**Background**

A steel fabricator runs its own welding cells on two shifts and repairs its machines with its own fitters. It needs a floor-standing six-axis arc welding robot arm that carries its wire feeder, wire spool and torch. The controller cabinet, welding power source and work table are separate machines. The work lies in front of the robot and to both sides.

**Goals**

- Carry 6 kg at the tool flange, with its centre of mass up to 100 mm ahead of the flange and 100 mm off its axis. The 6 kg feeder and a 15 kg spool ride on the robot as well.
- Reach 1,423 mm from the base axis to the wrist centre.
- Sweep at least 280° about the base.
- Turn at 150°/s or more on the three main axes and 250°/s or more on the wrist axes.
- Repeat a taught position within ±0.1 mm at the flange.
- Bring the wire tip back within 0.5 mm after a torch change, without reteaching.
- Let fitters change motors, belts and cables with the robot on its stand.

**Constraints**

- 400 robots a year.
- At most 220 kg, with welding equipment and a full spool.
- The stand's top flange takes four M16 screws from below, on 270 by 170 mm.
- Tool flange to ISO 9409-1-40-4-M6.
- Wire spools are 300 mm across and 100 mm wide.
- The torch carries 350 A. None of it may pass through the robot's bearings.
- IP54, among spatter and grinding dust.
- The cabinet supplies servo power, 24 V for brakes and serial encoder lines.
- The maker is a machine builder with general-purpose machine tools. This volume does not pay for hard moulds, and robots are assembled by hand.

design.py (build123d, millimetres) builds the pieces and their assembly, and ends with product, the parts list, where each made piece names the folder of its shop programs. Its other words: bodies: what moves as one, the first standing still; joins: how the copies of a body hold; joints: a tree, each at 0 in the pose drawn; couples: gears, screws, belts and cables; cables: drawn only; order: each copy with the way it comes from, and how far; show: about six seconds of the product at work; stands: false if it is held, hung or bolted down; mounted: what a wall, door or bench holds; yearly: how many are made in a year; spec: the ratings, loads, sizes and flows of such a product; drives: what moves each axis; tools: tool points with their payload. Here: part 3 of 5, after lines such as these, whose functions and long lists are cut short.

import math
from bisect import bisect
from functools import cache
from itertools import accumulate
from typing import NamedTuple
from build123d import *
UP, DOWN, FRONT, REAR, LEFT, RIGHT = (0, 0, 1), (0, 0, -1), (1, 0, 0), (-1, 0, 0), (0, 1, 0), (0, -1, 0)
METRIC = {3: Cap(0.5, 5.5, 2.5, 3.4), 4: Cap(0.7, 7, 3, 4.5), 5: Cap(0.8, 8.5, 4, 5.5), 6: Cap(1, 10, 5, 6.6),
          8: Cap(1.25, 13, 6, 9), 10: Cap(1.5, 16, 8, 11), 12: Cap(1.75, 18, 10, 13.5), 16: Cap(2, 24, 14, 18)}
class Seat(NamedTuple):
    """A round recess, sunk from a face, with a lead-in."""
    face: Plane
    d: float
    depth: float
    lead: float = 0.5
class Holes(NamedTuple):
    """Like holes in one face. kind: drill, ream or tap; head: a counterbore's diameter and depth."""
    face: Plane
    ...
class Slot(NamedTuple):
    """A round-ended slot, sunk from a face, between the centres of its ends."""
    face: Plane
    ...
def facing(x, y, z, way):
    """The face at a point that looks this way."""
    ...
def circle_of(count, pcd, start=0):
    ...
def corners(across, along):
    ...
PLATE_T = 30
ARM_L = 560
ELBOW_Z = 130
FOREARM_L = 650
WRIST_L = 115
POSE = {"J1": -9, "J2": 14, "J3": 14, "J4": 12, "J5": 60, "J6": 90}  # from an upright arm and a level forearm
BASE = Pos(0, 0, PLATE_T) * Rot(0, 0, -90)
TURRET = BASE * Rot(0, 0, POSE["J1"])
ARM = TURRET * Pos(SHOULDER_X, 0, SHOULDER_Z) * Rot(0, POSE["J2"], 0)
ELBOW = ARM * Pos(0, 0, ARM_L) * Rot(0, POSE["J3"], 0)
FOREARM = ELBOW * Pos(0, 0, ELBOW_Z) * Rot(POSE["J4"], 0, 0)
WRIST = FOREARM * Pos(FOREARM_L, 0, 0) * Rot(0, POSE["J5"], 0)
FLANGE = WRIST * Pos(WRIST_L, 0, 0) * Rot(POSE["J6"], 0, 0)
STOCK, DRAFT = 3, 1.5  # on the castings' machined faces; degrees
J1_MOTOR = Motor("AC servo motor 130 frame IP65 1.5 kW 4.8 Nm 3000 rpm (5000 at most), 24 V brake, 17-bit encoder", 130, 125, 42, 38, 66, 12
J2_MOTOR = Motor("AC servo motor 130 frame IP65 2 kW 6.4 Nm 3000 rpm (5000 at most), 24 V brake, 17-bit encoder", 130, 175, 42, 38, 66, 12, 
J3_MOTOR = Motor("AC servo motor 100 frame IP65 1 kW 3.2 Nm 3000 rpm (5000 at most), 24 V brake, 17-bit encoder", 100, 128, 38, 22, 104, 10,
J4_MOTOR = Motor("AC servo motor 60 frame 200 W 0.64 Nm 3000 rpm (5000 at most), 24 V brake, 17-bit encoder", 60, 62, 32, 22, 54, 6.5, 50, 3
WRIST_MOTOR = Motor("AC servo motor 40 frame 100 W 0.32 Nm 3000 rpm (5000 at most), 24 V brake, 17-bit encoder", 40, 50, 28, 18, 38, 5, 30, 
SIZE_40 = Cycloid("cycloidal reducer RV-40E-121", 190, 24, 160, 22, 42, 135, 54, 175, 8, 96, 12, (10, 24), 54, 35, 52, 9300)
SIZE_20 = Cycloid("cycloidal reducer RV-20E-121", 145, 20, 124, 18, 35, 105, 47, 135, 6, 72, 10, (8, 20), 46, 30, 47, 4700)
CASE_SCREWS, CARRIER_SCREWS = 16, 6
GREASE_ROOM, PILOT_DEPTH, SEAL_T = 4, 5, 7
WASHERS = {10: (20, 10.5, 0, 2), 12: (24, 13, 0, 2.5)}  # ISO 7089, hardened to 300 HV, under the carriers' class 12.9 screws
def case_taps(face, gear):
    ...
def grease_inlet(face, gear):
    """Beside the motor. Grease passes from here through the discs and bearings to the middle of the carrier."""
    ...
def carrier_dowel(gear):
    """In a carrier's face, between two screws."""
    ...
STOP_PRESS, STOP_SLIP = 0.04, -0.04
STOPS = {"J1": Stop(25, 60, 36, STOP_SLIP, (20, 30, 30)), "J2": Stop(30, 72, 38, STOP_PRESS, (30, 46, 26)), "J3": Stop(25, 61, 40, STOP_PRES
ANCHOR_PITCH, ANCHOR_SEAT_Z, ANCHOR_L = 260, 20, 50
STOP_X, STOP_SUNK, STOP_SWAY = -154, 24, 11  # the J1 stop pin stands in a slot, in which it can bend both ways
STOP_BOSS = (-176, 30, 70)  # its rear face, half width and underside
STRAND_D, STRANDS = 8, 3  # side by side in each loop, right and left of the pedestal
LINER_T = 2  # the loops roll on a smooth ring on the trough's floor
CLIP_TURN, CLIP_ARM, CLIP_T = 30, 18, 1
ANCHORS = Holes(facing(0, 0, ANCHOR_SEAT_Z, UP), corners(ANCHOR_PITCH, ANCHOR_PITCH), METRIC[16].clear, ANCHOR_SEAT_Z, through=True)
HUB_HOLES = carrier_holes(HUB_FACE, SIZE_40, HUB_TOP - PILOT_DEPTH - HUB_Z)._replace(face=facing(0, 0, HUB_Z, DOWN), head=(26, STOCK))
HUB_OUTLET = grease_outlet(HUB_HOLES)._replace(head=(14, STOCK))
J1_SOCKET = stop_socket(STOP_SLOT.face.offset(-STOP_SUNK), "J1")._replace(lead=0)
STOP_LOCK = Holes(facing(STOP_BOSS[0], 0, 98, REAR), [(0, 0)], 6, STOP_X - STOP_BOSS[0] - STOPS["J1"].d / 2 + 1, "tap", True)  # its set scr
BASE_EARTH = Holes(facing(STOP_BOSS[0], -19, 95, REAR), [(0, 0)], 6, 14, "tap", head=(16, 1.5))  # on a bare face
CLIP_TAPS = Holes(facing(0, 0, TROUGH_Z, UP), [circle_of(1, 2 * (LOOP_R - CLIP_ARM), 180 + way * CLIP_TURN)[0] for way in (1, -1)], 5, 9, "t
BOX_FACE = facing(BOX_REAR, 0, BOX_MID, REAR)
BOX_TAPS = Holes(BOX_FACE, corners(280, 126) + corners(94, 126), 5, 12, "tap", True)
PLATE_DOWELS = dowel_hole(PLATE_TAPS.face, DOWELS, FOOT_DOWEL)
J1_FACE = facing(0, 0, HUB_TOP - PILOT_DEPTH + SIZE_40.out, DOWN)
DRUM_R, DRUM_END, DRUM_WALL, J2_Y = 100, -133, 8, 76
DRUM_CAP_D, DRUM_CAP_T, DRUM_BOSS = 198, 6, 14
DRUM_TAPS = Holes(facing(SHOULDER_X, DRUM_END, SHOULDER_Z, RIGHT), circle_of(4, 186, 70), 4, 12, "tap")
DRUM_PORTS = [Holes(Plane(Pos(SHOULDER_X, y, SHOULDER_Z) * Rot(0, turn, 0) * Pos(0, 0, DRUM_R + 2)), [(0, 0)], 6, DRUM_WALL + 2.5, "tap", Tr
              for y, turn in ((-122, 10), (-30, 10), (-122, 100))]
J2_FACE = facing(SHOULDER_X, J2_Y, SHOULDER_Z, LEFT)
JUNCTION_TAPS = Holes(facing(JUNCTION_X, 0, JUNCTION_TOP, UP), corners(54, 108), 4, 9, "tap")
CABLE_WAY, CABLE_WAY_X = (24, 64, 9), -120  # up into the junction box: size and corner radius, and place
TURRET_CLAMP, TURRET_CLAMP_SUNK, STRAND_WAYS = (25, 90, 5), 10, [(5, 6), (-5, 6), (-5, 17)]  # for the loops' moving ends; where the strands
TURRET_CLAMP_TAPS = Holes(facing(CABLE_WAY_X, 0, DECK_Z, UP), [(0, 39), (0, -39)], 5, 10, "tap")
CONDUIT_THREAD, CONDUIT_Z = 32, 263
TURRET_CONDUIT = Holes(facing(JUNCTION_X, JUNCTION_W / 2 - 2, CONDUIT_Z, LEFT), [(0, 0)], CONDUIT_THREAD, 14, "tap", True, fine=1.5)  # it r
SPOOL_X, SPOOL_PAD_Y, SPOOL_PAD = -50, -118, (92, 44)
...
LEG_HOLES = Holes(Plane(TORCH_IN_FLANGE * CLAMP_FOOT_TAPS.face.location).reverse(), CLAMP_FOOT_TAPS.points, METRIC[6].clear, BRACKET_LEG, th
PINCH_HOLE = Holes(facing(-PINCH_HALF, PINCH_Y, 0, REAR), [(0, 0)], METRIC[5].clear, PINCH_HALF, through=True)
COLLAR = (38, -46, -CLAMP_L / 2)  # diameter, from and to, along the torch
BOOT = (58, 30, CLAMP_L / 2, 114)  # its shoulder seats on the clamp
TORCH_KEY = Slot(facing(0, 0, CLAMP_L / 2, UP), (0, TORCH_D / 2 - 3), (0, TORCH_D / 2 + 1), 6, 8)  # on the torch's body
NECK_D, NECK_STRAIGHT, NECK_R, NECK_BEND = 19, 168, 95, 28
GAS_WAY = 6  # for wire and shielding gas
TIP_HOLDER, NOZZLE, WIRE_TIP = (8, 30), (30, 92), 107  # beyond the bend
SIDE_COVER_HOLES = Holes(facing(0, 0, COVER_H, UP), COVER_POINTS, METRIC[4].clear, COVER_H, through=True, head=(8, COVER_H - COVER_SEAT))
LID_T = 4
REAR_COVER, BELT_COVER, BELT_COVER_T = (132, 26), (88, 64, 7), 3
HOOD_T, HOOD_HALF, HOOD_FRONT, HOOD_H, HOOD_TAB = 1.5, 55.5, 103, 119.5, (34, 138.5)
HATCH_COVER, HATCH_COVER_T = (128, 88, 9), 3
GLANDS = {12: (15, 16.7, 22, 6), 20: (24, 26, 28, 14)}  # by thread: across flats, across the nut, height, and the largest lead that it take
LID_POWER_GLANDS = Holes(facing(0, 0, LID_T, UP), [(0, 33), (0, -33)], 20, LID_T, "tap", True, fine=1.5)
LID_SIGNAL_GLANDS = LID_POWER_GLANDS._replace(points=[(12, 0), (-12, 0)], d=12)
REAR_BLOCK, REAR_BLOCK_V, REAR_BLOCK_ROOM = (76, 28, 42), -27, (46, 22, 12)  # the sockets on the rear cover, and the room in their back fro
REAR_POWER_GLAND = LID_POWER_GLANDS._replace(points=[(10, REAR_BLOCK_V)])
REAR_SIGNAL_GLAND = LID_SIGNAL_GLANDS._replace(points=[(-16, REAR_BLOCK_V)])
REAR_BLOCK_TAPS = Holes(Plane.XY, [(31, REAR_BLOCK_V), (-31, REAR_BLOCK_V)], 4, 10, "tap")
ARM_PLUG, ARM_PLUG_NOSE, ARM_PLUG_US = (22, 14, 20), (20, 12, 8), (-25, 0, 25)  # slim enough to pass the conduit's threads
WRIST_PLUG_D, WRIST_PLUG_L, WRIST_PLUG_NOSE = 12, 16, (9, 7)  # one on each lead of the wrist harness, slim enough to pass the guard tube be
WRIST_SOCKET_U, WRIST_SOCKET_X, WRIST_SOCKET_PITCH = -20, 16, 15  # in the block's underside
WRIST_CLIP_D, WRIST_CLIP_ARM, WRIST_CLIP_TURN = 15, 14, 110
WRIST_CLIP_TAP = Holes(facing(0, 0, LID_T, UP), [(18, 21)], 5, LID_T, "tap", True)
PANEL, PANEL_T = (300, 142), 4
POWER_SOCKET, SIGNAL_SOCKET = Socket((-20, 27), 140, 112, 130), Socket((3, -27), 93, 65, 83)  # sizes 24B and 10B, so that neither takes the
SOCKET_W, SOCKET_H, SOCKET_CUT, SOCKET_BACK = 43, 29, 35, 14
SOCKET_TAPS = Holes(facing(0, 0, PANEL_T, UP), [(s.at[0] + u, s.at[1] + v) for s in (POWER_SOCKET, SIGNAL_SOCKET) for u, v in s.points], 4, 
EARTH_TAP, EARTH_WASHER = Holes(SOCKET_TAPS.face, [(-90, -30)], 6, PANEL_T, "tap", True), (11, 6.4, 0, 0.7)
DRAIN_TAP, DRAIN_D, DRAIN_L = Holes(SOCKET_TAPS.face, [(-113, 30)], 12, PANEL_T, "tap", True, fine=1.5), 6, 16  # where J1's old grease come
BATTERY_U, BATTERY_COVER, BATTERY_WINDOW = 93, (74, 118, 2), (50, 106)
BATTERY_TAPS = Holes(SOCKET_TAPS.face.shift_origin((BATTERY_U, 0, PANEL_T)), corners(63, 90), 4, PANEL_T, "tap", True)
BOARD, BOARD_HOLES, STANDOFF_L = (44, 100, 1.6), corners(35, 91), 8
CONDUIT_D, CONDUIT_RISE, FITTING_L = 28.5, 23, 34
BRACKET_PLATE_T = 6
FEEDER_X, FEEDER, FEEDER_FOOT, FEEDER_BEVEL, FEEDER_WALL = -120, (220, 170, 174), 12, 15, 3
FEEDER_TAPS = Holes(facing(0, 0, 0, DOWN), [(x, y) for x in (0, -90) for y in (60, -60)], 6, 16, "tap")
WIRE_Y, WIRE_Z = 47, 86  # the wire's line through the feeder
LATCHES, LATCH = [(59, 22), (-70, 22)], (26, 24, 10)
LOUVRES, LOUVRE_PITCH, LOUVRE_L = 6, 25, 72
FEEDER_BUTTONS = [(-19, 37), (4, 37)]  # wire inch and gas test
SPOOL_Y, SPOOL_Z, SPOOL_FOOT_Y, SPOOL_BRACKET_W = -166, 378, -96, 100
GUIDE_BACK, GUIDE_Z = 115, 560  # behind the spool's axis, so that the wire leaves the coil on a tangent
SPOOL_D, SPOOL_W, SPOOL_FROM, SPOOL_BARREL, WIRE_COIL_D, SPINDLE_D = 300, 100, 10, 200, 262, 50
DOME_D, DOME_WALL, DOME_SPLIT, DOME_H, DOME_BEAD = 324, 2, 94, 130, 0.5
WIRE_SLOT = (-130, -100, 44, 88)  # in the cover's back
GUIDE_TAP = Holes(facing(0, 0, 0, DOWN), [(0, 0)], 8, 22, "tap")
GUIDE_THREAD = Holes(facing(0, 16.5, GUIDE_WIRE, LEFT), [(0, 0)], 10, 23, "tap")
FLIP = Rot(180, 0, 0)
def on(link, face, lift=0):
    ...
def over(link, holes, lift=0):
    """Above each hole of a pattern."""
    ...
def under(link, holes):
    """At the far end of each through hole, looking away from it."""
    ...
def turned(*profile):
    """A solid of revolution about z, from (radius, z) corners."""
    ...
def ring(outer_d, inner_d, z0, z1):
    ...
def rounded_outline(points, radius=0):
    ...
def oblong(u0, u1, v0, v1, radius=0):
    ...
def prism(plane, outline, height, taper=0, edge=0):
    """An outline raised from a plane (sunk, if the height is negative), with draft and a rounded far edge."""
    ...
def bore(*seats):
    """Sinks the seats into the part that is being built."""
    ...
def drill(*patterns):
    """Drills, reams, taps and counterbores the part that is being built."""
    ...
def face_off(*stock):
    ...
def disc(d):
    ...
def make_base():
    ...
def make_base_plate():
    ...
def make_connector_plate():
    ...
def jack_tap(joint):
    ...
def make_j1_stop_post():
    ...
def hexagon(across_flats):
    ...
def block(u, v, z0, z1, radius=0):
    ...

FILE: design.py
def united(*solids, less=()):
    with BuildPart() as whole:
        for solid in solids:
            add(solid)
        for solid in less:
            add(solid, mode=Mode.SUBTRACT)
    return whole.part


@cache
def make_screw(standard, d, length):
    cap, tip = METRIC[d], min(0.12 * d, 0.6)
    shank = [(0, -length), (d / 2 - tip, -length), (d / 2, tip - length), (d / 2, 0)]
    if standard == "ISO4017":
        return united(turned(*shank, (0, 0)), prism(Plane.XY, hexagon(cap.head), 0.7 * d))
    head, key = {"ISO4762": ([(cap.head / 2, 0), (cap.head / 2, 0.9 * d), (0.45 * cap.head, d), (0, d)], cap.key),
                 "ISO7380": ([(0.95 * d, 0), (0.95 * d, 0.08 * d), (0.86 * d, 0.22 * d), (0.39 * d, 0.55 * d), (0, 0.55 * d)], 0.62 * d),
                 "ISO4026": ([(0, 0)], d / 2)}[standard]
    return united(turned(*shank, *head), less=[prism(Plane.XY.offset(head[-1][1]), hexagon(key), -0.5 * d)])


def make_dowel(d, length):
    return turned((0, 0), (0.4 * d, 0), (d / 2, 0.1 * d), (d / 2, length - 0.1 * d), (0.4 * d, length), (0, length))


def ball_track(size, more=0):
    _, race, _, width = BEARINGS[size]
    r, z, half = race / 2, width / 2, width / 6 + more
    return turned((r, z - half), (r + half, z), (r, z + half))


def make_inner_ring(size):
    bore_d, race, _, width = BEARINGS[size]
    return united(ring(race, bore_d, 0, width), ball_track(size))


def make_outer_ring(size):
    _, race, d, width = BEARINGS[size]
    return united(turned((race / 2 + 0.25, 0), (d / 2 - 0.3, 0), (d / 2, 0.3), (d / 2, width - 0.3), (d / 2 - 0.3, width), (race / 2 + 0.25, width)), less=[ball_track(size, 0.04)])


def make_clip(groove_d, outer_d, t, mouth):
    return united(ring(outer_d, groove_d, 0, t), less=[prism(Plane.XY, oblong(0, outer_d, -mouth / 2, mouth / 2), t)])


def make_nut(d, across_flats, height):
    return united(prism(Plane.XY, hexagon(across_flats), height), less=[ring(d, 0, 0, height)])


@cache
def make_o_ring(bore_d):
    with BuildPart() as o_ring:
        Torus((bore_d + O_RING_CORD) / 2, O_RING_CORD / 2)
    return o_ring.part


@cache
def make_gland(d):
    flats, nut, high, lead = GLANDS[d]
    return united(turned((0, -8), (d / 2, -8), (d / 2, 0), (0.4 * flats, 3.5), (0.4 * flats, 5.5), (nut / 2, 5.5), (nut / 2, high - 6), (0.4 * flats, high), (0, high)),
                  prism(Plane.XY, hexagon(flats), 3.5), less=[ring(lead, 0, -8, high)])


def make_conduit_fitting():
    return united(turned((0, -12), (CONDUIT_THREAD / 2, -12), (CONDUIT_THREAD / 2, 0), (18.5, 0), (18.5, FITTING_L - 3), (17, FITTING_L), (0, FITTING_L)),
                  prism(Plane.XY, hexagon(38), 7), less=[ring(23, 0, -12, 10), ring(CONDUIT_D + 0.5, 0, 10, FITTING_L)])


def make_conduit_support():
    across = facing(0, 0, CONDUIT_RISE, LEFT)
    return united(block(CLAMP_PAD[1], CLAMP_PAD[0] - 4, 0, 6, 4), block(24, 20, 0, 14), across * ring(CONDUIT_D + 9, 0, -10, 10),
                  less=[across * ring(CONDUIT_D + 0.5, 0, -10, 10), *(Pos(*p) * ring(METRIC[6].clear, 0, 0, 6) for p in CLAMP_TAPS[0].points)])


def make_harness_clip(wide, high, arm):
    """A lined clip; its screw is the origin, and the leads run along y."""
    eye = facing(arm, -6, CLIP_T + high / 2, LEFT)

    def band(t):
        return prism(eye, Slot(eye, ((high - wide) / 2, 0), ((wide - high) / 2, 0), high + 2 * t, 0).outline if wide > high else disc(high + 2 * t), 12)

    return united(prism(Plane.XY, oblong(-5.5, arm, -6, 6, 2), 2 * CLIP_T), band(CLIP_T), less=[band(0), ring(METRIC[CLIP_TAPS.d].clear, 0, 0, 2 * CLIP_T)])


NIPPLE_HEAD, NIPPLE_THREAD, NIPPLE_RISE = [(0, 0), (2.3, 0), (2.3, 3), (3.2, 4.5), (2, 7), (0, 7)], 5.5, 13


def make_grease_nipple():
    return united(ring(6, 0, -NIPPLE_THREAD, 0), prism(Plane.XY, hexagon(7), 3), Pos(0, 0, 3) * turned(*NIPPLE_HEAD))


def make_angled_nipple():
    """Its head looks away from the motor."""
    return united(ring(6, 0, -NIPPLE_THREAD, 0), block(9, 9, 0, NIPPLE_RISE + 4.5, 1), facing(4.5, 0, NIPPLE_RISE, FRONT) * turned(*NIPPLE_HEAD))


def make_drain_fitting():
    return united(ring(6, 0, -NIPPLE_THREAD, 0), prism(Plane.XY, hexagon(10), 5), ring(10, 0, 0, DRAIN_L),
                  less=[ring(3, 0, -NIPPLE_THREAD, 4), ring(DRAIN_D, 0, 4, DRAIN_L)])


DRAIN_MOUTH = Holes(facing(0, 0, 6, UP), [(0, 0)], 6, 10, "tap", True)


def make_drain_port():
    return united(ring(DRAIN_TAP.d, 0, -DRAIN_L, 0), prism(Plane.XY, hexagon(17), DRAIN_MOUTH.face.origin.Z), less=[ring(DRAIN_D, 0, -DRAIN_L, DRAIN_MOUTH.face.origin.Z)])


def make_buffer(stop):
    bore_d, d, length = stop.sleeve
    return ring(d, bore_d + 0.1, stop.height - length, stop.height)


def make_window_plug():
    """Its flange lies on the window's seat, and its lip holds behind the wall."""
    def layer(more, z, height):
        return prism(Plane.XY.offset(z), ARM_WINDOW._replace(width=ARM_WINDOW.width + more).outline, height)

    return united(layer(6, 0, 2), layer(0.6, 0, -8), layer(2.6, -8, -2), less=[layer(-8, -1, -9)])


def make_turret_clamp():
    """It is screwed shut round the six strands, and then down over the cable way."""
    u, v, r = CABLE_WAY
    ways = [(x, side * y, STRAND_D) for side in (1, -1) for x, y in STRAND_WAYS] + [(*p, METRIC[TURRET_CLAMP_TAPS.d].clear) for p in TURRET_CLAMP_TAPS.points]
    return united(block(u - 2, v - 2, -TURRET_CLAMP_SUNK, 0, r), block(*TURRET_CLAMP[:2], 0, TURRET_CLAMP[2], r),
                  less=[Pos(x, y) * ring(d, 0, -TURRET_CLAMP_SUNK, TURRET_CLAMP[2]) for x, y, d in ways])


def make_lead_grommet(d, length, lip, leads):
    """A rubber bush with a flange, and perhaps a lip at its far end. It is slit to each hole (x, y, diameter), and closes round the finished leads."""
    r = d / 2 + 0.15
    tail = [(r, length), (r + lip, length), (r, length + 2), (0, length + 2)] if lip else [(r, length - 1), (r - 1, length), (0, length)]
    return united(turned((0, -2), (r + 2.5, -2), (r + 2.5, 0), (r, 0), *tail), less=[Pos(x, y) * ring(lead, 0, -2, length + 2) for x, y, lead in leads])


def make_socket(socket):
    pins = [Pos(12 * k, v) * ring(3, 0, 10, 22) for k in range(-int(socket.cut / 28), int(socket.cut / 28) + 1) for v in (-7, 7)]
    housing = united(block(socket.length, SOCKET_W, 0, 4, 4), block(socket.length - 20, SOCKET_W, 0, SOCKET_H, 4), block(socket.cut - 7, SOCKET_CUT - 1, -SOCKET_BACK, 0, 2),
                     less=[block(socket.length - 28, SOCKET_W - 8, 10, SOCKET_H, 2), *(Pos(*p) * ring(METRIC[4].clear, 0, 0, 4) for p in socket.points)])
    return housing.fuse(*pins)


def arm_plug_nose(more=0):
    """One corner is cut off as its key."""
    u, v, deep = ARM_PLUG_NOSE
    u, v = u / 2 + more, v / 2 + more
    return prism(Plane.XY, rounded_outline([(-u, -v), (u, -v), (u, v - 3), (u - 3, v), (-u, v)]), -deep)


def wrist_plug_nose(more=0):
    """A flat is its key."""
    d, deep = WRIST_PLUG_NOSE
    return prism(Plane.XY, disc(d + 2 * more) & oblong(-d, d / 2 - 1, -d, d), -deep)


ARM_SOCKETS = [facing(u, REAR_BLOCK_V, -REAR_BLOCK[2], DOWN) for u in ARM_PLUG_US]
WRIST_SOCKETS = [facing(WRIST_SOCKET_U + u, REAR_BLOCK_V + REAR_BLOCK[1] / 2, w - WRIST_SOCKET_X, LEFT) for w, u in corners(WRIST_SOCKET_PITCH, WRIST_SOCKET_PITCH)]


def make_elbow_block():
    """The arm's harness plugs into its front, through the hand hole, and the wrist harness into its underside."""
    (u, v, deep), middle = REAR_BLOCK, Pos(0, REAR_BLOCK_V)
    with BuildPart() as sockets:
        add(middle * block(u, v, -deep, 0, 3))
        face_off(middle * block(*REAR_BLOCK_ROOM[:2], -REAR_BLOCK_ROOM[2], 0, 3))
        face_off(*(face * arm_plug_nose() for face in ARM_SOCKETS), *(face * wrist_plug_nose() for face in WRIST_SOCKETS))
        drill(REAR_BLOCK_TAPS)
    return sockets.part


@cache
def make_wrist_harness_plug():
    return united(prism(Plane.XY, disc(WRIST_PLUG_D), WRIST_PLUG_L, edge=2), wrist_plug_nose(0.03))


def make_arm_plug():
    return united(block(*ARM_PLUG[:2], 0, ARM_PLUG[2], 2), arm_plug_nose(0.03))


@cache
def make_key(pulley):
    """It stands on the floor of its seat."""
    return prism(Plane.XY, key_seat(pulley).outline, pulley.key)


def on_key_seat(frame, seat):
    return on(frame, seat.face, -seat.depth)


def keyway(pulley, z0, z1):
    return prism(Plane.XY.offset(z0), oblong(0, (pulley.bore + pulley.key) / 2, -pulley.key / 2, pulley.key / 2), z1 - z0)


def make_end_washer(pulley):
    return ring(pulley.bore + 4, pulley.screw + 0.2, 0, END_WASHER_T)


@cache
def pulley_teeth(pulley):
    centre, flank = pulley.radius - GROOVE_DEPTH + GROOVE_R, math.radians(GROOVE_FLANK)
    x, y = centre - GROOVE_R * math.sin(flank), GROOVE_R * math.cos(flank)
    with BuildSketch() as groove:
        with BuildLine():
            ThreePointArc((x, y), (centre - GROOVE_R, 0), (x, -y))
            Polyline((x, -y), (x + 2, -y - 2 * math.tan(flank)), (x + 2, y + 2 * math.tan(flank)), (x, y))
        make_face()
    with BuildSketch() as teeth:
        Circle(pulley.radius)
        with PolarLocations(0, pulley.teeth):
            add(groove.sketch, mode=Mode.SUBTRACT)
        fillet([v for v in teeth.vertices() if math.hypot(v.X, v.Y) > pulley.radius - 0.01], GROOVE_TIP)
    return teeth.sketch


@cache
def make_pulley(pulley):
    with BuildPart() as wheel:
        extrude(pulley_teeth(pulley), PULLEY_L)
        add([ring(2 * (pulley.radius + PULLEY_LIP), 0, z, z + PULLEY_RIM) for z in (0, PULLEY_L - PULLEY_RIM)])
        if pulley.hub:
            add(ring(2 * pulley.bore, 0, -pulley.hub, 0))
        if pulley.key:
            bore(Seat(facing(0, 0, -pulley.hub, DOWN), pulley.bore, pulley.hub + PULLEY_L, 0.3), Seat(facing(0, 0, PULLEY_L, UP), pulley.bore + 5, PULLEY_L - WASHER_Z, 0))
            face_off(keyway(pulley, -pulley.hub, PULLEY_L))
        else:
            bore(Seat(facing(0, 0, 0, DOWN), pulley.bore, PULLEY_L - J4_PULLEY_WEB), Seat(J4_PULLEY_HOLES.face, J4_PULLEY_WAY, J4_PULLEY_WEB))
            drill(J4_PULLEY_HOLES)
    return wheel.part


# ================================================================ motors
def socket_faces(motor):
    """Of the power and brake lead, and of the encoder lead."""
    return [facing(motor.square / 2, 0, -motor.stator - motor.brake / 2, FRONT), facing(motor.cap_d / 2, 0, -motor.stator - motor.brake - motor.encoder / 2, FRONT)]


def socket_sizes(motor):
    """Thread diameters of a large motor's round sockets; a small one has flat sockets."""
    return (24, 16) if motor.square > 60 else (0, 0)


SOCKET_L, PLUG_THREAD, FLAT_SOCKET, FLAT_PLUG = 14, 9, 4, (16, 13, 8)


def motor_socket(face, d):
    if d:
        return face * united(block(d + 4, d + 4, -4, 3, 2), ring(d, 0, 0, SOCKET_L))
    return face * united(block(13, 13, -3, FLAT_SOCKET, 1), less=[block(9, 9, 0, FLAT_SOCKET, 1)])


@cache
def make_round_plug(d):
    """An elbow plug with a coupling nut; it stands on the socket's end."""
    elbow = facing(0, 0, 0.5 * d + 4, FRONT)
    return united(turned((d / 2, -PLUG_THREAD), (d / 2 + 3, -PLUG_THREAD), (d / 2 + 3, 3), (0.42 * d, 3), (0.42 * d, d + 2), (0.3 * d, d + 4), (0, d + 4), (0, 0), (d / 2, 0)),
                  elbow * ring(0.7 * d, 0, 0, 1.2 * d))


@cache
def make_flat_plug():
    return united(block(*FLAT_PLUG[:2], 0, FLAT_PLUG[2], 1.5), block(9.06, 9, 0.5 - FLAT_SOCKET, 0, 1))


def motor_outline(motor):
    """Square, with its corners cut back for the mounting screws."""
    back = motor.pcd / 2 / math.sqrt(2) - METRIC[motor.screw].head / 2 - 1
    with BuildSketch() as outline:
        Rectangle(motor.square, motor.square)
        with Locations(*corners(2 * back + motor.square, 2 * back + motor.square)):
            RectangleRounded(motor.square, motor.square, METRIC[motor.screw].head / 2, mode=Mode.SUBTRACT)
    return outline.sketch


@cache
def make_stator(motor):
    half = motor.square / 2
    with BuildPart() as stator:
        add(prism(Plane.XY, disc(motor.pcd + 2.5 * motor.screw) & oblong(-half, half, -half, half), -motor.flange_t))
        add(prism(Plane.XY.offset(-motor.stator), motor_outline(motor), motor.stator - motor.flange_t))
        add(turned((0, 0), (motor.pilot_d / 2, 0), (motor.pilot_d / 2, motor.pilot - 0.5), (motor.pilot_d / 2 - 0.5, motor.pilot), (0, motor.pilot)))
        bore(Seat(facing(0, 0, -motor.stator, DOWN), motor.square / 2, motor.stator - 2 * motor.flange_t, 0))
        bore(Seat(facing(0, 0, motor.pilot, UP), motor.shaft_d + 0.1, motor.stator, 0))
        drill(Holes(Plane.XY, circle_of(4, motor.pcd, 45), METRIC[motor.screw].clear, motor.flange_t, through=True))
    return stator.part


@cache
def make_brake(motor):
    rear = -motor.stator - motor.brake
    with BuildPart() as brake:
        add(prism(Plane.XY.offset(rear), motor_outline(motor), motor.brake))
        add(motor_socket(socket_faces(motor)[0], socket_sizes(motor)[0]))
        bore(Seat(facing(0, 0, -motor.stator, UP), 0.6 * motor.square, 8, 0), Seat(facing(0, 0, rear, DOWN), motor.shaft_d + 0.1, motor.brake - 8, 0))
    return brake.part


@cache
def make_encoder(motor):
    front = facing(0, 0, -motor.stator - motor.brake, UP)
    r, square = motor.cap_d / 2, motor.cap_d > motor.square
    with BuildPart() as encoder:
        add(prism(front, oblong(-r, r, -r, r, 3) if square else disc(motor.cap_d), -motor.encoder, edge=2))
        add(motor_socket(socket_faces(motor)[1], socket_sizes(motor)[1]))
        bore(Seat(front, 0.5 * min(motor.cap_d, 66), motor.encoder - 5, 0))
        if motor.cap_d > motor.pcd - 14:
            drill(Holes(front, circle_of(4, motor.pcd, 45), METRIC[motor.screw].head + 2, motor.encoder, through=True))
    return encoder.part


def shaft_key(motor, more=0):
    """A parallel key 6 x 6 to DIN 6885, or the keyway for it."""
    return prism(Plane.XY.offset(motor.pilot + (0 if more else 10)), oblong(0, motor.shaft_d / 2 + 2.5 + more, -3, 3), motor.shaft - motor.pilot - (0 if more else 14))


PULLEY_ON = {J4_MOTOR: J4_MOTOR_PULLEY, WRIST_MOTOR: SMALL_PULLEY}


def shaft_tap(motor):
    return end_tap(PULLEY_ON[motor], motor.shaft - SHAFT_END) if motor in PULLEY_ON else Holes(facing(0, 0, motor.shaft, UP), [(0, 0)], 6, 18, "tap")


@cache
def make_rotor(motor):
    shaft, magnets, disc_r, code = motor.shaft_d / 2, motor.square / 4 - 0.5, 0.3 * motor.square - 1, 0.25 * min(motor.cap_d, 66) - 1
    brake, rear = -motor.stator - 7.9, -motor.stator - motor.brake
    with BuildPart() as rotor:
        add(turned((0, rear - 6), (code, rear - 6), (code, rear - 4), (shaft, rear - 4), (shaft, brake), (disc_r, brake), (disc_r, brake + 4), (shaft, brake + 4), (shaft, 4 - motor.stator),
                   (magnets, 4 - motor.stator), (magnets, -2 * motor.flange_t - 0.1), (shaft, -2 * motor.flange_t - 0.1), (shaft, motor.shaft - 0.5), (shaft - 0.5, motor.shaft), (0, motor.shaft)))
        if pulley := PULLEY_ON.get(motor):
            add(ring(motor.shaft_d + 2, 0, motor.pilot + 0.5, motor.shaft - SHAFT_END - pulley.hub))
            add(on_key_seat(Pos(), key_seat(pulley, motor.shaft - SHAFT_END)) * make_key(pulley))
        else:
            add(shaft_key(motor))
        drill(shaft_tap(motor))
    return rotor.part


# ================================================================ reducers, belts and bevel gears
def main_bearing_sizes(gear):
    """Outside, bore, width, and where each of the pair stands."""
    width = gear.body / 3
    return gear.out_d + 12, gear.out_d - 15, width, (12 - gear.spigot, gear.body - 5 - width)


def case_holes(gear):
    return case_taps(facing(0, 0, gear.flange_t, UP), gear)._replace(d=METRIC[gear.screw].clear, depth=gear.flange_t, kind="drill", through=True)


def carrier_taps(gear):
    return Holes(facing(0, 0, gear.out, UP), circle_of(CARRIER_SCREWS, gear.out_pcd), gear.out_screw, 2 * gear.out_screw + 1, "tap")


def spigot_ring_z(gear):
    return 6 - gear.spigot


@cache
def make_case(gear):
    outer, inner, width, (z0, z1) = main_bearing_sizes(gear)
    r, (groove_w, groove_deep), z = gear.body_d / 2, O_RING_GROOVE, spigot_ring_z(gear)
    with BuildPart() as case:
        add(turned((r - 1, -gear.spigot), (r, 1 - gear.spigot), (r, 0), (gear.flange_d / 2, 0), (gear.flange_d / 2, gear.flange_t), (r, gear.flange_t), (r, gear.body),
                   (gear.out_d / 2 + 0.5, gear.body), (gear.out_d / 2 + 0.5, z1 + width), (outer / 2, z1 + width), (outer / 2, z1), (inner / 2 + 1, z1), (inner / 2 + 1, z0 + width),
                   (outer / 2, z0 + width), (outer / 2, z0), (gear.out_d / 2 + 0.5, z0), (gear.out_d / 2 + 0.5, -gear.spigot)))
        add(ring(gear.flange_d, gear.body_d - 2 * groove_deep, z - groove_w / 2, z + groove_w / 2), mode=Mode.SUBTRACT)
        drill(case_holes(gear))
    return case.part


@cache
def make_main_bearing(gear):
    outer, inner, width, _ = main_bearing_sizes(gear)
    return ring(outer, inner + 0.1, 0, width)


@cache
def make_carrier(gear):
    _, inner, width, (z0, z1) = main_bearing_sizes(gear)
    r, way, (groove_w, groove_deep) = gear.out_d / 2, gear.sleeve_d / 2 + 0.5, O_RING_GROOVE
    with BuildPart() as carrier:
        add(turned((way, -gear.spigot), (r, -gear.spigot), (r, z0 - 0.05), (inner / 2, z0 - 0.05), (inner / 2, z1 + width + 0.05), (r, z1 + width + 0.05),
                   (r, gear.out - 1), (r - 1, gear.out), (10, gear.out), (10, 12), (way, 12)))
        add(ring(CARRIER_RING_D - 1 + 2 * groove_w, CARRIER_RING_D - 1, gear.out - groove_deep, gear.out), mode=Mode.SUBTRACT)
        drill(carrier_taps(gear), carrier_dowel(gear))
    return carrier.part


def gear_end(gear):
    """From the motor's flange."""
    return gear.motor + gear.out - 14


@cache
def make_input_gear(gear, motor):
    """It stands on the end of the motor's shaft, keyed to it; z is from the motor's flange."""
    r, sleeve = gear.sleeve_d / 2, motor.shaft + 8
    return united(turned((motor.shaft_d / 2, motor.pilot + 2), (r, motor.pilot + 2), (r, sleeve - 2), (r - 2, sleeve), (9, sleeve), (9, gear_end(gear)),
                         (3.3, gear_end(gear)), (3.3, motor.shaft), (motor.shaft_d / 2, motor.shaft)), less=[shaft_key(motor, 0.3)])


@cache
def make_lip_seal(shaft_d, seat_d):
    r, lip = seat_d / 2, shaft_d / 2
    return turned((r, 0), (r, SEAL_T), (r - 2, SEAL_T), (r - 2, 2), (lip + 2.5, 2), (lip + 2.5, SEAL_T - 1), (lip, SEAL_T - 2), (lip + 0.5, 0))


def make_bevel_seal():
    """Flush with the cartridge's end, its lip toward the bearing."""
    r, lip, t = BEARINGS["688"][2] / 2 + 0.1, BEVEL_SEAL_D / 2, BEVEL_SEAL_T
    return turned((r, 0), (r, 0.5 - t), (r - 0.3, -t), (r - 1, -t), (r - 1, -1.2), (lip + 1.3, -1.2), (lip + 1, 0.5 - t), (lip - 0.1, 1 - t), (lip + 0.4, 0))


def rollers(gear, more=0):
    r, z, half = gear.race
    return turned((r - half - more, z), (r, z - half - more), (r + half + more, z), (r, z + half + more))


def make_wave_ring(gear, profile, more, *patterns):
    with BuildPart() as wave_ring:
        add(turned(*profile))
        add(rollers(gear, more), mode=Mode.SUBTRACT)
        drill(*patterns)
    return wave_ring.part


def make_j4_wave_generator():
    with BuildPart() as shaft:
        add(turned(*SIZE_25.wave))
        drill(J4_SHAFT_TAPS)
    return shaft.part


J5_SHAFT = Pos(0, 0, SIZE_17.wave[0][1] + SHAFT_END) * FLIP  # where its pulley stands
J5_SHAFT_TAP = end_tap(SMALL_PULLEY)._replace(face=facing(0, 0, SIZE_17.wave[0][1], DOWN))


def make_j5_wave_generator():
    with BuildPart() as shaft:
        add(turned(*SIZE_17.wave))
        add(on_key_seat(J5_SHAFT, key_seat(SMALL_PULLEY)) * make_key(SMALL_PULLEY))
        drill(J5_SHAFT_TAP)
    return shaft.part


def make_j6_wave_generator():
    return united(turned(*SIZE_14.wave), less=[keyway(SMALL_PULLEY, SIZE_14.wave[0][1], SIZE_14.wave[-1][1])])


def make_belt(span, small, large):
    def outline(more):
        r0, r1 = small.radius + more, large.radius + more
        lean = math.asin((r1 - r0) / span)
        (x0, y0), (x1, y1) = (-r0 * math.sin(lean), r0 * math.cos(lean)), (span - r1 * math.sin(lean), r1 * math.cos(lean))
        with BuildSketch() as loop:
            with BuildLine():
                ThreePointArc((x0, y0), (-r0, 0), (x0, -y0))
                Line((x0, -y0), (x1, -y1))
                ThreePointArc((x1, -y1), (span + r1, 0), (x1, y1))
                Line((x1, y1), (x0, y0))
            make_face()
        return loop.sketch

    return prism(Plane.XY.offset((PULLEY_L - BELT_W) / 2), outline(BELT_BACK) - outline(0), BELT_W)


MITRE_TAP = Holes(facing(8, 0, MITRE_SCREW_Z, FRONT), [(0, 0)], 4, 5, "tap", True)


@cache
def make_mitre_gear():
    """Straight teeth that run toward z = 0, with involute flanks on the back cone."""
    pitch_r, pressure = MITRE_MODULE * MITRE_TEETH / 2, math.radians(20)
    back = pitch_r * math.sqrt(2)

    def flank(height, way):
        angle = math.acos(min(back * math.cos(pressure) / (back + height), 1))
        half = (math.pi * MITRE_MODULE / 2 + MITRE_BACKLASH) / 2 / back + math.tan(angle) - angle - math.tan(pressure) + pressure
        out = ((back + height) * math.cos(half) - back) / math.sqrt(2)
        return Vector(pitch_r + out, way * (back + height) * math.sin(half), pitch_r - out)

    heights = [MITRE_MODULE * h for h in (-1.25, -0.8, -0.4, 0, 0.4, 0.8, 1.15)]
    gap = [flank(h, 1) for h in heights] + [flank(h, -1) for h in heights[::-1]]
    cutter = Solid.make_loft([Wire.make_polygon([p * f for p in gap]) for f in (0.6, 1.08)], ruled=True)
    with BuildPart() as gear:
        add(turned(*MITRE_BLANK))
        with PolarLocations(0, MITRE_TEETH):
            add(cutter, mode=Mode.SUBTRACT)
        face_off(keyway(SMALL_PULLEY, 0, MITRE_BLANK[-1][1]))
        drill(MITRE_TAP)
    return gear.part


# ================================================================ welding equipment
def feeder_section(less=0):
    """In y and z."""
    (_, wide, high), b = FEEDER, FEEDER_BEVEL - 0.6 * less
    y, z0, z1 = wide / 2 - less, FEEDER_FOOT + less, FEEDER_FOOT + high - less
    return rounded_outline([(b - y, z0), (y - b, z0), (y, z0 + b), (y, z1 - b), (y - b, z1), (b - y, z1), (-y, z1 - b), (-y, z0 + b)], 3)


def along_feeder(outline, x0, x1):
    return prism(Plane.YZ.offset(x0), outline, x1 - x0)


FEEDER_END, FEEDER_TOP, FEEDER_SILL = FEEDER[0] / 2, FEEDER_FOOT + FEEDER[2], FEEDER_FOOT + FEEDER_BEVEL
FEEDER_CAP, DOOR_Y, DOOR_CORNER = FEEDER_END - 8, 66, (26, 22)
TORCH_SOCKET, WIRE_INLET = facing(FEEDER_END, WIRE_Y, WIRE_Z, FRONT), facing(-FEEDER_END, WIRE_Y, WIRE_Z, REAR)
HOSE_INLETS = [facing(-FEEDER_END, y, 45, REAR) for y in (-40, -5)]  # welding current, and gas with the control leads
CONTROL_SOCKET = facing(FEEDER_END, -55, 49, FRONT)


def feeder_shell(y0, y1):
    """Part of the wall between the case's ends, with a tongue in a groove of each."""
    walls = [along_feeder(feeder_section(less) - feeder_section(FEEDER_WALL), -half, half) for less, half in ((0, FEEDER_CAP), (FEEDER_WALL / 2, FEEDER_CAP + 4))]
    return united(*walls) & along_feeder(oblong(y0, y1, FEEDER_SILL, 2 * FEEDER_TOP), -FEEDER_END, FEEDER_END)


def door_corner():
    return along_feeder(oblong(DOOR_CORNER[0], 100, FEEDER_TOP - DOOR_CORNER[1], FEEDER_TOP + 1) & feeder_section(), FEEDER_CAP, FEEDER_END)


def make_feeder_case():
    with BuildPart() as case:
        add([along_feeder(feeder_section(), x, x + FEEDER_END - FEEDER_CAP) for x in (-FEEDER_END, FEEDER_CAP)])
        add(along_feeder(feeder_section() & oblong(-100, 100, 0, FEEDER_SILL), -FEEDER_CAP, FEEDER_CAP))
        add(block(2 * FEEDER_CAP, 4, FEEDER_SILL, FEEDER_TOP - FEEDER_WALL))
        add([Pos(u, v) * ring(24, 0, 0, FEEDER_FOOT) for u, v in FEEDER_TAPS.points])
        add(Pos(FEEDER_END - 12, 0) * block(20, 110, 0, FEEDER_FOOT, 6))
        add([TORCH_SOCKET * ring(48, 0, 0, 16), WIRE_INLET * ring(18, 0, 0, 18), *(inlet * ring(26, 0, 0, 14) for inlet in HOSE_INLETS)])
        face_off(door_corner(), FEED_AXIS * ring(30, 0, -2, 2), CONTROL_SOCKET * ring(14, 0, FEEDER_CAP - FEEDER_END, 0))
        face_off(feeder_shell(-FEEDER[1], FEEDER[1]))
        face_off(*(facing(FEEDER_END, y, z, FRONT) * ring(15, 9, -4, 0) for y, z in FEEDER_BUTTONS))
        drill(FEEDER_TAPS)
    return case.part


def make_feeder_hood():
    side = facing(0, -FEEDER[1] / 2, FEEDER_FOOT + FEEDER[2] / 2, RIGHT)
    with BuildPart() as hood:
        add(feeder_shell(-FEEDER[1], DOOR_Y))
        with BuildSketch(side):
            with GridLocations(LOUVRE_L + LOUVRE_PITCH, LOUVRE_PITCH, 2, LOUVRES):
                SlotOverall(LOUVRE_L, 9)
        extrude(amount=7, taper=15)
        add(latch_stems(), mode=Mode.SUBTRACT)
    return hood.part


def make_feeder_door():
    return united(feeder_shell(DOOR_Y, FEEDER[1]), door_corner(), less=[feeder_shell(-FEEDER[1], DOOR_Y)])


def latch_stems():
    return [Pos(x, y) * ring(10, 0, FEEDER_TOP - FEEDER_WALL, FEEDER_TOP) for x, y in LATCHES]


def make_feeder_latches():
    """Two sliders on one bar under the hood."""
    (u, v, h), ((x0, y), (x1, _)) = LATCH, LATCHES
    sliders = [prism(facing(x, y, FEEDER_TOP, UP), oblong(-u / 2, u / 2, -v / 2, v / 2, 3), h, 8, 2) for x, y in LATCHES]
    return united(Pos((x0 + x1) / 2, y) * block(x0 - x1 + 14, 14, FEEDER_TOP - FEEDER_WALL - 3, FEEDER_TOP - FEEDER_WALL), *latch_stems(), *sliders)


def make_feeder_socket():
    return united(block(20, 20, 0, 3, 2), ring(17, 0, 0, 14), ring(14.06, 0, -12, 0), less=[ring(13, 0, 6, 14)])


FEED_AXIS = facing(0, 0, WIRE_Z, LEFT)


def make_feed_drive():
    """Motor and worm gearbox behind the middle wall; the plate with its four rolls before it"""
    return FEED_AXIS * united(block(70, 70, -64, -2, 10), facing(-35, 0, -33, REAR) * ring(58, 0, 0, 66), ring(30, 0, -2, 2), block(130, 90, 2, WIRE_Y - 6, 8),
                              *(Pos(u, v) * ring(30, 0, WIRE_Y - 6, WIRE_Y + 6) for u, v in corners(50, 30.6)))


BEYOND_BEND = Pos(NECK_R, 0, NECK_STRAIGHT) * Rot(0, NECK_BEND, 0) * Pos(-NECK_R, 0, 0)


def make_torch_body():
    return united(ring(TORCH_D, GAS_WAY, COLLAR[2], BOOT[2]), prism(TORCH_KEY.face, TORCH_KEY.outline, -TORCH_KEY.depth))

def make_torch_collar():
    d, z0, z1 = COLLAR
    return united(ring(d - 4, 0, z0, z1), prism(Plane.XY.offset(z0 + 6), hexagon(d - 2), z1 - z0 - 10), less=[ring(GAS_WAY, 0, z0, z1)])


def make_torch_boot():
    wide, narrow, z0, z1 = BOOT
    ribs = [(wide / 2 + (narrow - wide) / 2 * k / 12 - 1.5 * (k % 2), z0 + 10 + (z1 - z0 - 10) * k / 12) for k in range(13)]
    return turned((GAS_WAY / 2, z0), (wide / 2, z0), *ribs, (GAS_WAY / 2, z1))


def make_torch_neck():
    with BuildPart() as neck:
        with BuildLine():
            straight = Line((0, 0, BOOT[3]), (0, 0, NECK_STRAIGHT))
            bend = TangentArc(straight @ 1, BEYOND_BEND.position, tangent=UP)
            Line(bend @ 1, (BEYOND_BEND * Pos(0, 0, TIP_HOLDER[0])).position)
        with BuildSketch(Plane.XY.offset(BOOT[3])):
            Circle(NECK_D / 2)
            Circle(GAS_WAY / 2, mode=Mode.SUBTRACT)
        sweep()
    return neck.part


def make_tip_holder():
    """With the contact tip and the wire's end; the gas leaves it by cross holes inside the nozzle."""
    (z0, z1), end = TIP_HOLDER, NOZZLE[1] - 2
    return united(ring(NECK_D + 1, 0, z0, z1), turned((0, z1), (5, z1), (4, end), (0.6, end), (0.6, WIRE_TIP), (0, WIRE_TIP)),
                  less=[ring(GAS_WAY, 0, z0, z1 + 14), *(facing(0, 0, z1 + 10, way) * ring(3, 0, -6, 6) for way in (FRONT, LEFT))])


def make_nozzle():
    z0, z1 = NOZZLE
    return turned((8.5, z0), (10, z0), (10, z1 - 18), (8, z1), (6.8, z1), (8.5, z1 - 18))


HUB_END = SPOOL_FROM + SPOOL_W + 14


def make_spindle():
    return turned((0, -20), (6, -20), (6, 0), (10, 0), (10, DOME_WALL), (15, DOME_WALL), (15, 5), (10, 5), (10, 100), (14, 100), (14, 104), (0, 104))


def make_spool_hub():
    return turned((10.05, 5), (50, 5), (50, SPOOL_FROM), (SPINDLE_D / 2, SPOOL_FROM), (SPINDLE_D / 2, HUB_END), (18, HUB_END), (18, 100), (10.05, 100))


def make_hub_nut():
    with BuildPart() as nut:
        with BuildSketch():
            Circle(36)
            with PolarLocations(40, 8):
                Circle(8, mode=Mode.SUBTRACT)
            Circle(SPINDLE_D / 2, mode=Mode.SUBTRACT)
        extrude(amount=12)
    return nut.part


def make_spool():
    r, barrel, bore_r = SPOOL_D / 2, SPOOL_BARREL / 2, SPINDLE_D / 2 + 0.5
    with BuildPart() as spool:
        add(turned((bore_r, 0), (r, 0), (r, 4), (barrel, 4), (barrel, SPOOL_W - 4), (r, SPOOL_W - 4), (r, SPOOL_W), (bore_r, SPOOL_W)))
        with BuildSketch(Plane.XY.offset(4)) as pockets:
            Circle(barrel - 4)
            Circle(bore_r + 12, mode=Mode.SUBTRACT)
            with PolarLocations(barrel / 2, 6):
                Rectangle(barrel, 4, mode=Mode.SUBTRACT)
        extrude(pockets.sketch, SPOOL_W, mode=Mode.SUBTRACT)
    return spool.part


def make_dome_back():
    """Its rim has a shoulder for the lid, and a bead behind which the lid snaps."""
    t, z = DOME_WALL, DOME_SPLIT
    r = DOME_D / 2 - t - DOME_BEAD - 0.2
    rim = [(r, z - t), (DOME_D / 2, z - t), (DOME_D / 2, z), (r, z), (r, z + 4), (r + DOME_BEAD + 0.1, z + 4.6), (r + DOME_BEAD + 0.1, z + 6), (r, z + 8), (r - t, z + 8)]
    return united(turned((10.1, 0), (r - 4, 0), (r, 4), *rim, (r - t, 5), (r - 5, t), (10.1, t)), less=[prism(Plane.XZ, oblong(*WIRE_SLOT, 8), -DOME_D)])


def make_dome_lid():
    r, t = DOME_D / 2, DOME_WALL
    with BuildPart() as lid:
        add(turned((r, DOME_SPLIT), (r, DOME_H - 14), (r - 14, DOME_H), (0, DOME_H), (0, DOME_H - t), (r - 15, DOME_H - t), (r - t, DOME_H - 15),
                   (r - t, DOME_SPLIT + 4.4), (r - t - DOME_BEAD - 0.1, DOME_SPLIT + 3.8), (r - t - DOME_BEAD - 0.1, DOME_SPLIT + 2), (r - t, DOME_SPLIT)))
        with BuildSketch(Plane.XY.offset(DOME_H)):
            with GridLocations(0, 28, 1, 7):
                SlotOverall(190, 8)
        extrude(amount=4)
    return lid.part


def make_wire_coupling():
    return united(turned((0, -20), (5, -20), (5, 0), (6, 0), (6, 40), (5, 46), (0, 46)), prism(Plane.XY, hexagon(14), 8), less=[ring(3, 0, -20, 46)])


# ================================================================ where the pieces sit
CYCLOIDS = {"J1": SIZE_40, "J2": SIZE_40, "J3": SIZE_20}
MOTORS = {"J1": J1_MOTOR, "J2": J2_MOTOR, "J3": J3_MOTOR, "J4": J4_MOTOR, "J5": WRIST_MOTOR, "J6": WRIST_MOTOR}
CASE = {"J1": on(TURRET, J1_FACE), "J2": on(TURRET, J2_FACE), "J3": on(ELBOW, J3_FACE)}
CARRIER = {"J1": on(BASE, J1_FACE), "J2": on(ARM, facing(0, J2_Y, 0, LEFT)), "J3": on(ARM, facing(0, J3_Y, ARM_L, LEFT))}
MOTOR_FACE = {j: CASE[j] * Pos(0, 0, -gear.motor) * FLIP for j, gear in CYCLOIDS.items()}
SLIDES = {"J4": on(ELBOW, WING_FACE), **{j: on(FOREARM, face) * Pos(FOREARM_L - BELT_SPAN[j], 0) for j, face in SIDES.items()}}
MOTOR = {**{j: MOTOR_FACE[j] * FLIP * Rot(0, 0, turn) for j, turn in (("J1", -90), ("J2", 90), ("J3", 180))},
         "J4": SLIDES["J4"] * Pos(0, 0, J4_PLATE_T) * FLIP, **{j: SLIDES[j] * Rot(0, 0, 180) for j in SIDES}}
PLUG_TURNS = {"J1": (180, 180), "J2": (0, 0), "J3": (90, 0), "J4": (0, 180), "J5": (180, 0), "J6": (0, 180)}
PLUG = {j: [on(MOTOR[j], face, SOCKET_L if d else FLAT_SOCKET) * Rot(0, 0, turn) for face, d, turn in zip(socket_faces(motor), socket_sizes(motor), PLUG_TURNS[j])]
        for j, motor in MOTORS.items()}

J4_FIXED, J4_OUTPUT = on(ELBOW, J4_FACE), on(FOREARM, facing(J4_X, 0, 0, FRONT))
J5_FIXED, J5_OUTPUT = on(FOREARM, facing(FOREARM_L, J5_FACE.origin.Y, 0, LEFT)), on(WRIST, facing(0, J5_FACE.origin.Y, 0, LEFT))
J6_FIXED, J6_OUTPUT = on(WRIST, NOSE_FACE), on(FLANGE, facing(NOSE_X - WRIST_L, 0, 0, FRONT))
NOSE, CROSS = on(WRIST, facing(0, 0, 0, FRONT)), on(WRIST, facing(0, 0, 0, LEFT))
CROSS_SHAFT = CROSS * Rot(0, 0, 180 / MITRE_TEETH)
BELT_Z = {"J4": J4_PULLEY_X - WING_X[0] + J4_PLATE_T, "J5": WRIST_PULLEY_Y - SIDE_Y, "J6": WRIST_PULLEY_Y - SIDE_Y}  # above each motor's flange
DRIVER = {j: MOTOR[j] * Pos(0, 0, z) for j, z in BELT_Z.items()}
DRIVEN = {"J4": J4_FIXED * Pos(0, 0, J4_PULLEY_X + PULLEY_L - J4_X) * FLIP,
          "J5": J5_FIXED * J5_SHAFT, "J6": CROSS_SHAFT * Pos(0, 0, WRIST_PULLEY_Y)}
J6_WAVE = NOSE * Pos(0, 0, WRIST_PULLEY_Y)
BEVEL_KEY_AT = [on_key_seat(frame, seat) for frame in (CROSS_SHAFT, NOSE) for seat in BEVEL_KEYS]
TOOL = on(FLANGE, facing(0, 0, 0, FRONT))
TORCH = FLANGE * TORCH_IN_FLANGE

STOP_AT = {"J1": on(BASE, J1_SOCKET.face), "J2": on(TURRET, J2_SOCKET.face), "J3": on(ELBOW, J3_SOCKET.face)}
CARRIER_SCREW_AT = {"J1": over(BASE, HUB_HOLES, -STOCK), "J2": under(ARM, ARM_LOW_HOLES), "J3": under(ARM, ARM_TOP_HOLES)}
NIPPLE_AT = {j: over(MOTOR_FACE[j], grease_inlet(Plane.XY, gear))[0] for j, gear in CYCLOIDS.items()}
PANEL_AT = on(BASE, BOX_FACE)
BATTERY_AT = on(PANEL_AT, BATTERY_TAPS.face)
BOARD_AT = BATTERY_AT * Pos(0, 0, BATTERY_COVER[2] - STANDOFF_L) * FLIP
SOCKETS = [PANEL_AT * Pos(*socket.at, PANEL_T) for socket in (POWER_SOCKET, SIGNAL_SOCKET)]
EARTHS = [under(PANEL_AT, EARTH_TAP)[0], on(BASE, BASE_EARTH.face, -BASE_EARTH.head[1])]
DRAIN_ENDS = [on(BASE, HUB_OUTLET.face, -STOCK), over(PANEL_AT, DRAIN_TAP)[0]]
CLIPS = [place * Rot(0, 0, 180 + way * CLIP_TURN) for place, way in zip(over(BASE, CLIP_TAPS, LINER_T), (1, -1))]
HOLDER = BASE * Rot(0, 0, POSE["J1"] / 2)
LID, REAR_LID = on(TURRET, JUNCTION_TAPS.face), on(ELBOW, REAR_FACE)
POWER_GLANDS = over(LID, LID_POWER_GLANDS) + over(REAR_LID, REAR_POWER_GLAND)  # of J1, J2 and J3
SIGNAL_GLANDS = over(LID, LID_SIGNAL_GLANDS) + over(REAR_LID, REAR_SIGNAL_GLAND)
WRIST_CLIP = under(REAR_LID, WRIST_CLIP_TAP)[0] * Rot(0, 0, -WRIST_CLIP_TURN)
HOOD = on(ELBOW, facing(0, WING_END - HOOD_T, ELBOW_Z, LEFT))
FITTINGS = [on(TURRET, TURRET_CONDUIT.face), on(ELBOW, ELBOW_CONDUIT.face)]
FEEDER_AT = on(ELBOW, TOP_TAPS.face, BRACKET_PLATE_T) * Pos(FEEDER_X, 0)
SPOOL, GUIDE_AT = (on(TURRET, facing(x, SPOOL_Y, z, RIGHT)) for x, z in ((SPOOL_X, SPOOL_Z), (SPOOL_X - GUIDE_BACK, GUIDE_Z)))
COUPLING = on(GUIDE_AT, GUIDE_THREAD.face)


class Screws(NamedTuple):
    body: str
    d: int
    length: int
    places: list
    standard: str = "ISO4762"


def motor_screws(joint, body, length):
    motor = MOTORS[joint]
    return Screws(body, motor.screw, length, [MOTOR[joint] * Pos(u, v, -motor.flange_t) * FLIP for u, v in circle_of(4, motor.pcd, 45)])


def gear_screw(body, frame):
    """Its tip bears on the mitre gear's key."""
    key_top = SMALL_PULLEY.bore / 2 - BEVEL_KEYS[0].depth + SMALL_PULLEY.key
    return Screws(body, MITRE_TAP.d, 4, [on(frame, facing(key_top + 4, 0, MITRE_SCREW_Z, FRONT))], GRUB)


def end_screw(body, place, pulley=SMALL_PULLEY):
    return Screws(body, pulley.screw, 2 * pulley.screw + 2, [place * Pos(0, 0, WASHER_Z + END_WASHER_T)], BUTTON)


BUTTON, GRUB = "ISO7380", "ISO4026"
CASE_BODY = {"J1": "turret", "J2": "turret", "J3": "elbow"}
CARRIER_BODY = {"J1": "base", "J2": "lower arm", "J3": "lower arm"}
MOTOR_BODY = {**CASE_BODY, "J4": "elbow", "J5": "forearm", "J6": "forearm"}
SCREWS = {
    "Anchor screw": Screws("base", 16, ANCHOR_L, over(BASE, ANCHORS, 3)),
    "J1 stop set screw": Screws("base", STOP_LOCK.d, 10, over(BASE, STOP_LOCK, STOP_BOSS[0] - STOP_X + (STOPS["J1"].d + STOP_SLIP) / 2 + 10), GRUB),
    "Connector plate screw": Screws("base", 5, 12, over(BASE, BOX_TAPS, PANEL_T), BUTTON),
    "Socket screw": Screws("base", 4, 8, over(PANEL_AT, SOCKET_TAPS, 4)),
    "Earth screw": Screws("base", 6, 12, over(PANEL_AT, EARTH_TAP), BUTTON),
    "Base earth screw": Screws("base", 6, 10, [EARTHS[1] * Pos(0, 0, EARTH_WASHER[3])], BUTTON),
    "Harness clip screw": Screws("base", 5, 10, over(BASE, CLIP_TAPS, LINER_T + 2 * CLIP_T), BUTTON),
    "Battery cover screw": Screws("base", 4, 6, over(PANEL_AT, BATTERY_TAPS, BATTERY_COVER[2]), BUTTON),
    "Board screw": Screws("base", 3, 6, [BOARD_AT * Pos(u, v, BOARD[2]) for u, v in BOARD_HOLES]),
    **{f"{j} carrier screw": Screws(CARRIER_BODY[j], gear.out_screw, length, [place * Pos(0, 0, WASHERS[gear.out_screw][3]) for place in CARRIER_SCREW_AT[j]])
       for (j, gear), length in zip(CYCLOIDS.items(), (40, 40, 35))},
    **{f"{j} case screw": Screws(CASE_BODY[j], gear.screw, 5 * gear.screw, over(CASE[j], case_holes(gear))) for j, gear in CYCLOIDS.items()},
    **{f"{j} gear screw": Screws(f"{j} rotor", 6, length, [MOTOR[j] * Pos(0, 0, gear_end(CYCLOIDS[j]))]) for j, length in (("J1", 55), ("J2", 55), ("J3", 45))},
    **{f"{j} motor screw": motor_screws(j, body, 25 if j in CYCLOIDS else 12 if j == "J4" else 10) for j, body in MOTOR_BODY.items()},
    "J1 vent screw": Screws("base", 6, 8, over(DRAIN_ENDS[1], DRAIN_MOUTH)),
    **{f"{j} vent screw": Screws("lower arm", 6, 8, under(ARM, outlet)) for j, outlet in ARM_OUTLETS.items()},
    "Drum plug": Screws("turret", 6, 6, [on(TURRET, holes.face, -3) for holes in DRUM_PORTS], GRUB),
    "Drum cap screw": Screws("turret", 4, 16, over(TURRET, DRUM_TAPS, DRUM_CAP_T), BUTTON),
    "Junction lid screw": Screws("turret", 4, 12, over(TURRET, JUNCTION_TAPS, LID_T)),
    "Turret clamp screw": Screws("turret", 5, 12, over(TURRET, TURRET_CLAMP_TAPS, TURRET_CLAMP[2])),
    "Hub cover screw": Screws("lower arm", 4, 12, over(ARM, LOW_COVER_TAPS, LID_T) + over(ARM, TOP_COVER_TAPS, LID_T), BUTTON),
    "Conduit support screw": Screws("lower arm", 6, 16, [place for taps in CLAMP_TAPS for place in over(ARM, taps, 6)]),
    "J4 reducer screw": Screws("elbow", 4, 25, under(ELBOW, J4_HOLES)),
    "J4 pulley screw": Screws("J4 input", 3, 10, over(DRIVEN["J4"], J4_PULLEY_HOLES)),
    "J4 slide screw": Screws("elbow", 5, 16, over(ELBOW, WING_TAPS, J4_PLATE_T)),
    "Belt cover screw": Screws("elbow", 4, 12, over(ELBOW, BELT_TAPS, BELT_COVER_T), BUTTON),
    "Rear cover screw": Screws("elbow", 4, 12, over(ELBOW, REAR_TAPS, LID_T), BUTTON),
    "Elbow block screw": Screws("elbow", 4, 12, over(REAR_LID, REAR_BLOCK_TAPS, LID_T)),
    "Wrist clip screw": Screws("elbow", 5, 6, [WRIST_CLIP * Pos(0, 0, 2 * CLIP_T)], BUTTON),
    "Hatch cover screw": Screws("elbow", 4, 12, over(ELBOW, HATCH_TAPS, HATCH_COVER_T), BUTTON),
    "Hood side screw": Screws("elbow", 4, 10, over(ELBOW, HOOD_TAPS, HOOD_T), BUTTON),
    "Hood rear screw": Screws("elbow", 4, 12, over(ELBOW, HOOD_REAR_TAPS, LID_T + HOOD_T), BUTTON),
    "Forearm screw": Screws("forearm", 4, 25, over(J4_OUTPUT, J4_RING_HOLES)),
    "Throat screw": Screws("forearm", 6, 10, over(FOREARM, THROAT_TAP, -THROAT_TAP.head[1])),
    "J5 reducer screw": Screws("forearm", 3, 12, over(J5_FIXED, J5_RING_HOLES)),
    "J5 output screw": Screws("wrist", 3, 20, over(J5_OUTPUT, J5_HUB_HOLES, -J5_HUB_HOLES.head[1])),
    **{f"{j} slide screw": Screws("forearm", 4, 16, over(FOREARM, SLIDE_TAPS[j], MOTOR_PLATE_T)) for j in SIDES},
    **{f"{j} tensioning screw": Screws("forearm", 4, JACK_SCREW, [p * FLIP for p in over(SLIDES[j], jack_tap(j), JACK_PIN_X - JACK_PIN_D / 2 - JACK_X - JACK_SCREW)], "ISO4017") for j in SIDES},
    **{f"{j} cover screw": Screws("forearm", 4, 20, over(on(FOREARM, face), SIDE_COVER_HOLES, -SIDE_COVER_HOLES.head[1])) for j, face in SIDES.items()},
    "Nose cartridge screw": Screws("wrist", 4, 10, over(NOSE, CARTRIDGE_HOLES)),
    "Cross cartridge screw": Screws("wrist", 4, 10, over(CROSS, CARTRIDGE_HOLES)),
    "J6 wave generator screw": end_screw("J6 shaft", J6_WAVE),
    "Wrist grease plug": Screws("wrist", 6, 10, [place for plug in (WRIST_PLUG, WRIST_OUTLET) for place in over(WRIST, plug, -plug.head[1])], BUTTON),
    "Wrist plug": Screws("wrist", 4, 5, over(WRIST, WRIST_TAPS, -0.5), GRUB),
    "Nose cap screw": Screws("wrist", 3, 35, over(J6_FIXED, CAP_HOLES, -CAP_HOLES.head[1])),
    "Flange screw": Screws("flange", 4, 12, over(TOOL, FLANGE_HOLES, -FLANGE_HOLES.head[1])),
    **{f"{j} driver screw": end_screw(f"{j} rotor", place, PULLEY_ON[MOTORS[j]]) for j, place in DRIVER.items()},
    **{f"{j} driven screw": end_screw(f"{j} input", DRIVEN[j]) for j in SIDES},
    "Cross gear set screw": gear_screw("J6 input", CROSS_SHAFT),
    "Nose gear set screw": gear_screw("J6 shaft", NOSE),
    "Torch bracket screw": Screws("flange", 6, 40, [place * Pos(0, 0, BUSH_COLLAR[1] + WASHER_T) for place in under(FLANGE, BRACKET_HOLES)]),
    "Torch clamp screw": Screws("flange", 6, 35, under(FLANGE, LEG_HOLES)),
    "Pinch screw": Screws("flange", 5, 20, over(TORCH, PINCH_HOLE)),
    "Feeder plate screw": Screws("elbow", 8, 20, over(ELBOW, TOP_TAPS, BRACKET_PLATE_T)),
    "Feeder screw": Screws("elbow", 6, 20, over(FEEDER_AT, FEEDER_TAPS, BRACKET_PLATE_T)),
    "Spool bracket screw": Screws("turret", 10, 20, over(TURRET, SPOOL_TAPS, BRACKET_PLATE_T)),
    "Wire guide screw": Screws("turret", 8, 25, over(GUIDE_AT, GUIDE_TAP, BRACKET_PLATE_T)),
}


def screws(name):
    kind = SCREWS[name]
    return [place * make_screw(kind.standard, kind.d, kind.length) for place in kind.places]


def dowels(link, holes):
    return [place * make_dowel(holes.d, 2 * holes.depth - 2) for place in over(link, holes, 1 - holes.depth)]


def carrier_washers(joint):
    return [place * ring(*WASHERS[CYCLOIDS[joint].out_screw]) for place in CARRIER_SCREW_AT[joint]]


def end_washer(place, pulley=SMALL_PULLEY):
    return place * Pos(0, 0, WASHER_Z) * make_end_washer(pulley)


def main_bearings(joint):
    gear = CYCLOIDS[joint]
    return [CASE[joint] * Pos(0, 0, z) * make_main_bearing(gear) for z in main_bearing_sizes(gear)[3]]


if __name__ == "__main__":
    assembly = Compound(children=[
        BASE * Pos(0, 0, -PLATE_T) * make_base_plate(),  # Base plate-1
        *dowels(BASE * Pos(0, 0, -PLATE_T), PLATE_DOWELS),  # Base dowel
        BASE * make_base(),  # Base-1
        *[place * ring(30, 17, 0, 3) for place in over(BASE, ANCHORS)],  # Anchor washer
        *screws("Anchor screw"),  # Anchor screw
        STOP_AT["J1"] * make_j1_stop_post(),  # J1 stop post-1
        STOP_AT["J1"] * make_buffer(STOPS["J1"]),  # J1 buffer-1
        *screws("J1 stop set screw"),  # J1 stop set screw
        PANEL_AT * make_connector_plate(),  # Connector plate-1
        SOCKETS[0] * make_socket(POWER_SOCKET),  # Base socket-1
        SOCKETS[1] * make_socket(SIGNAL_SOCKET),  # Signal socket-1
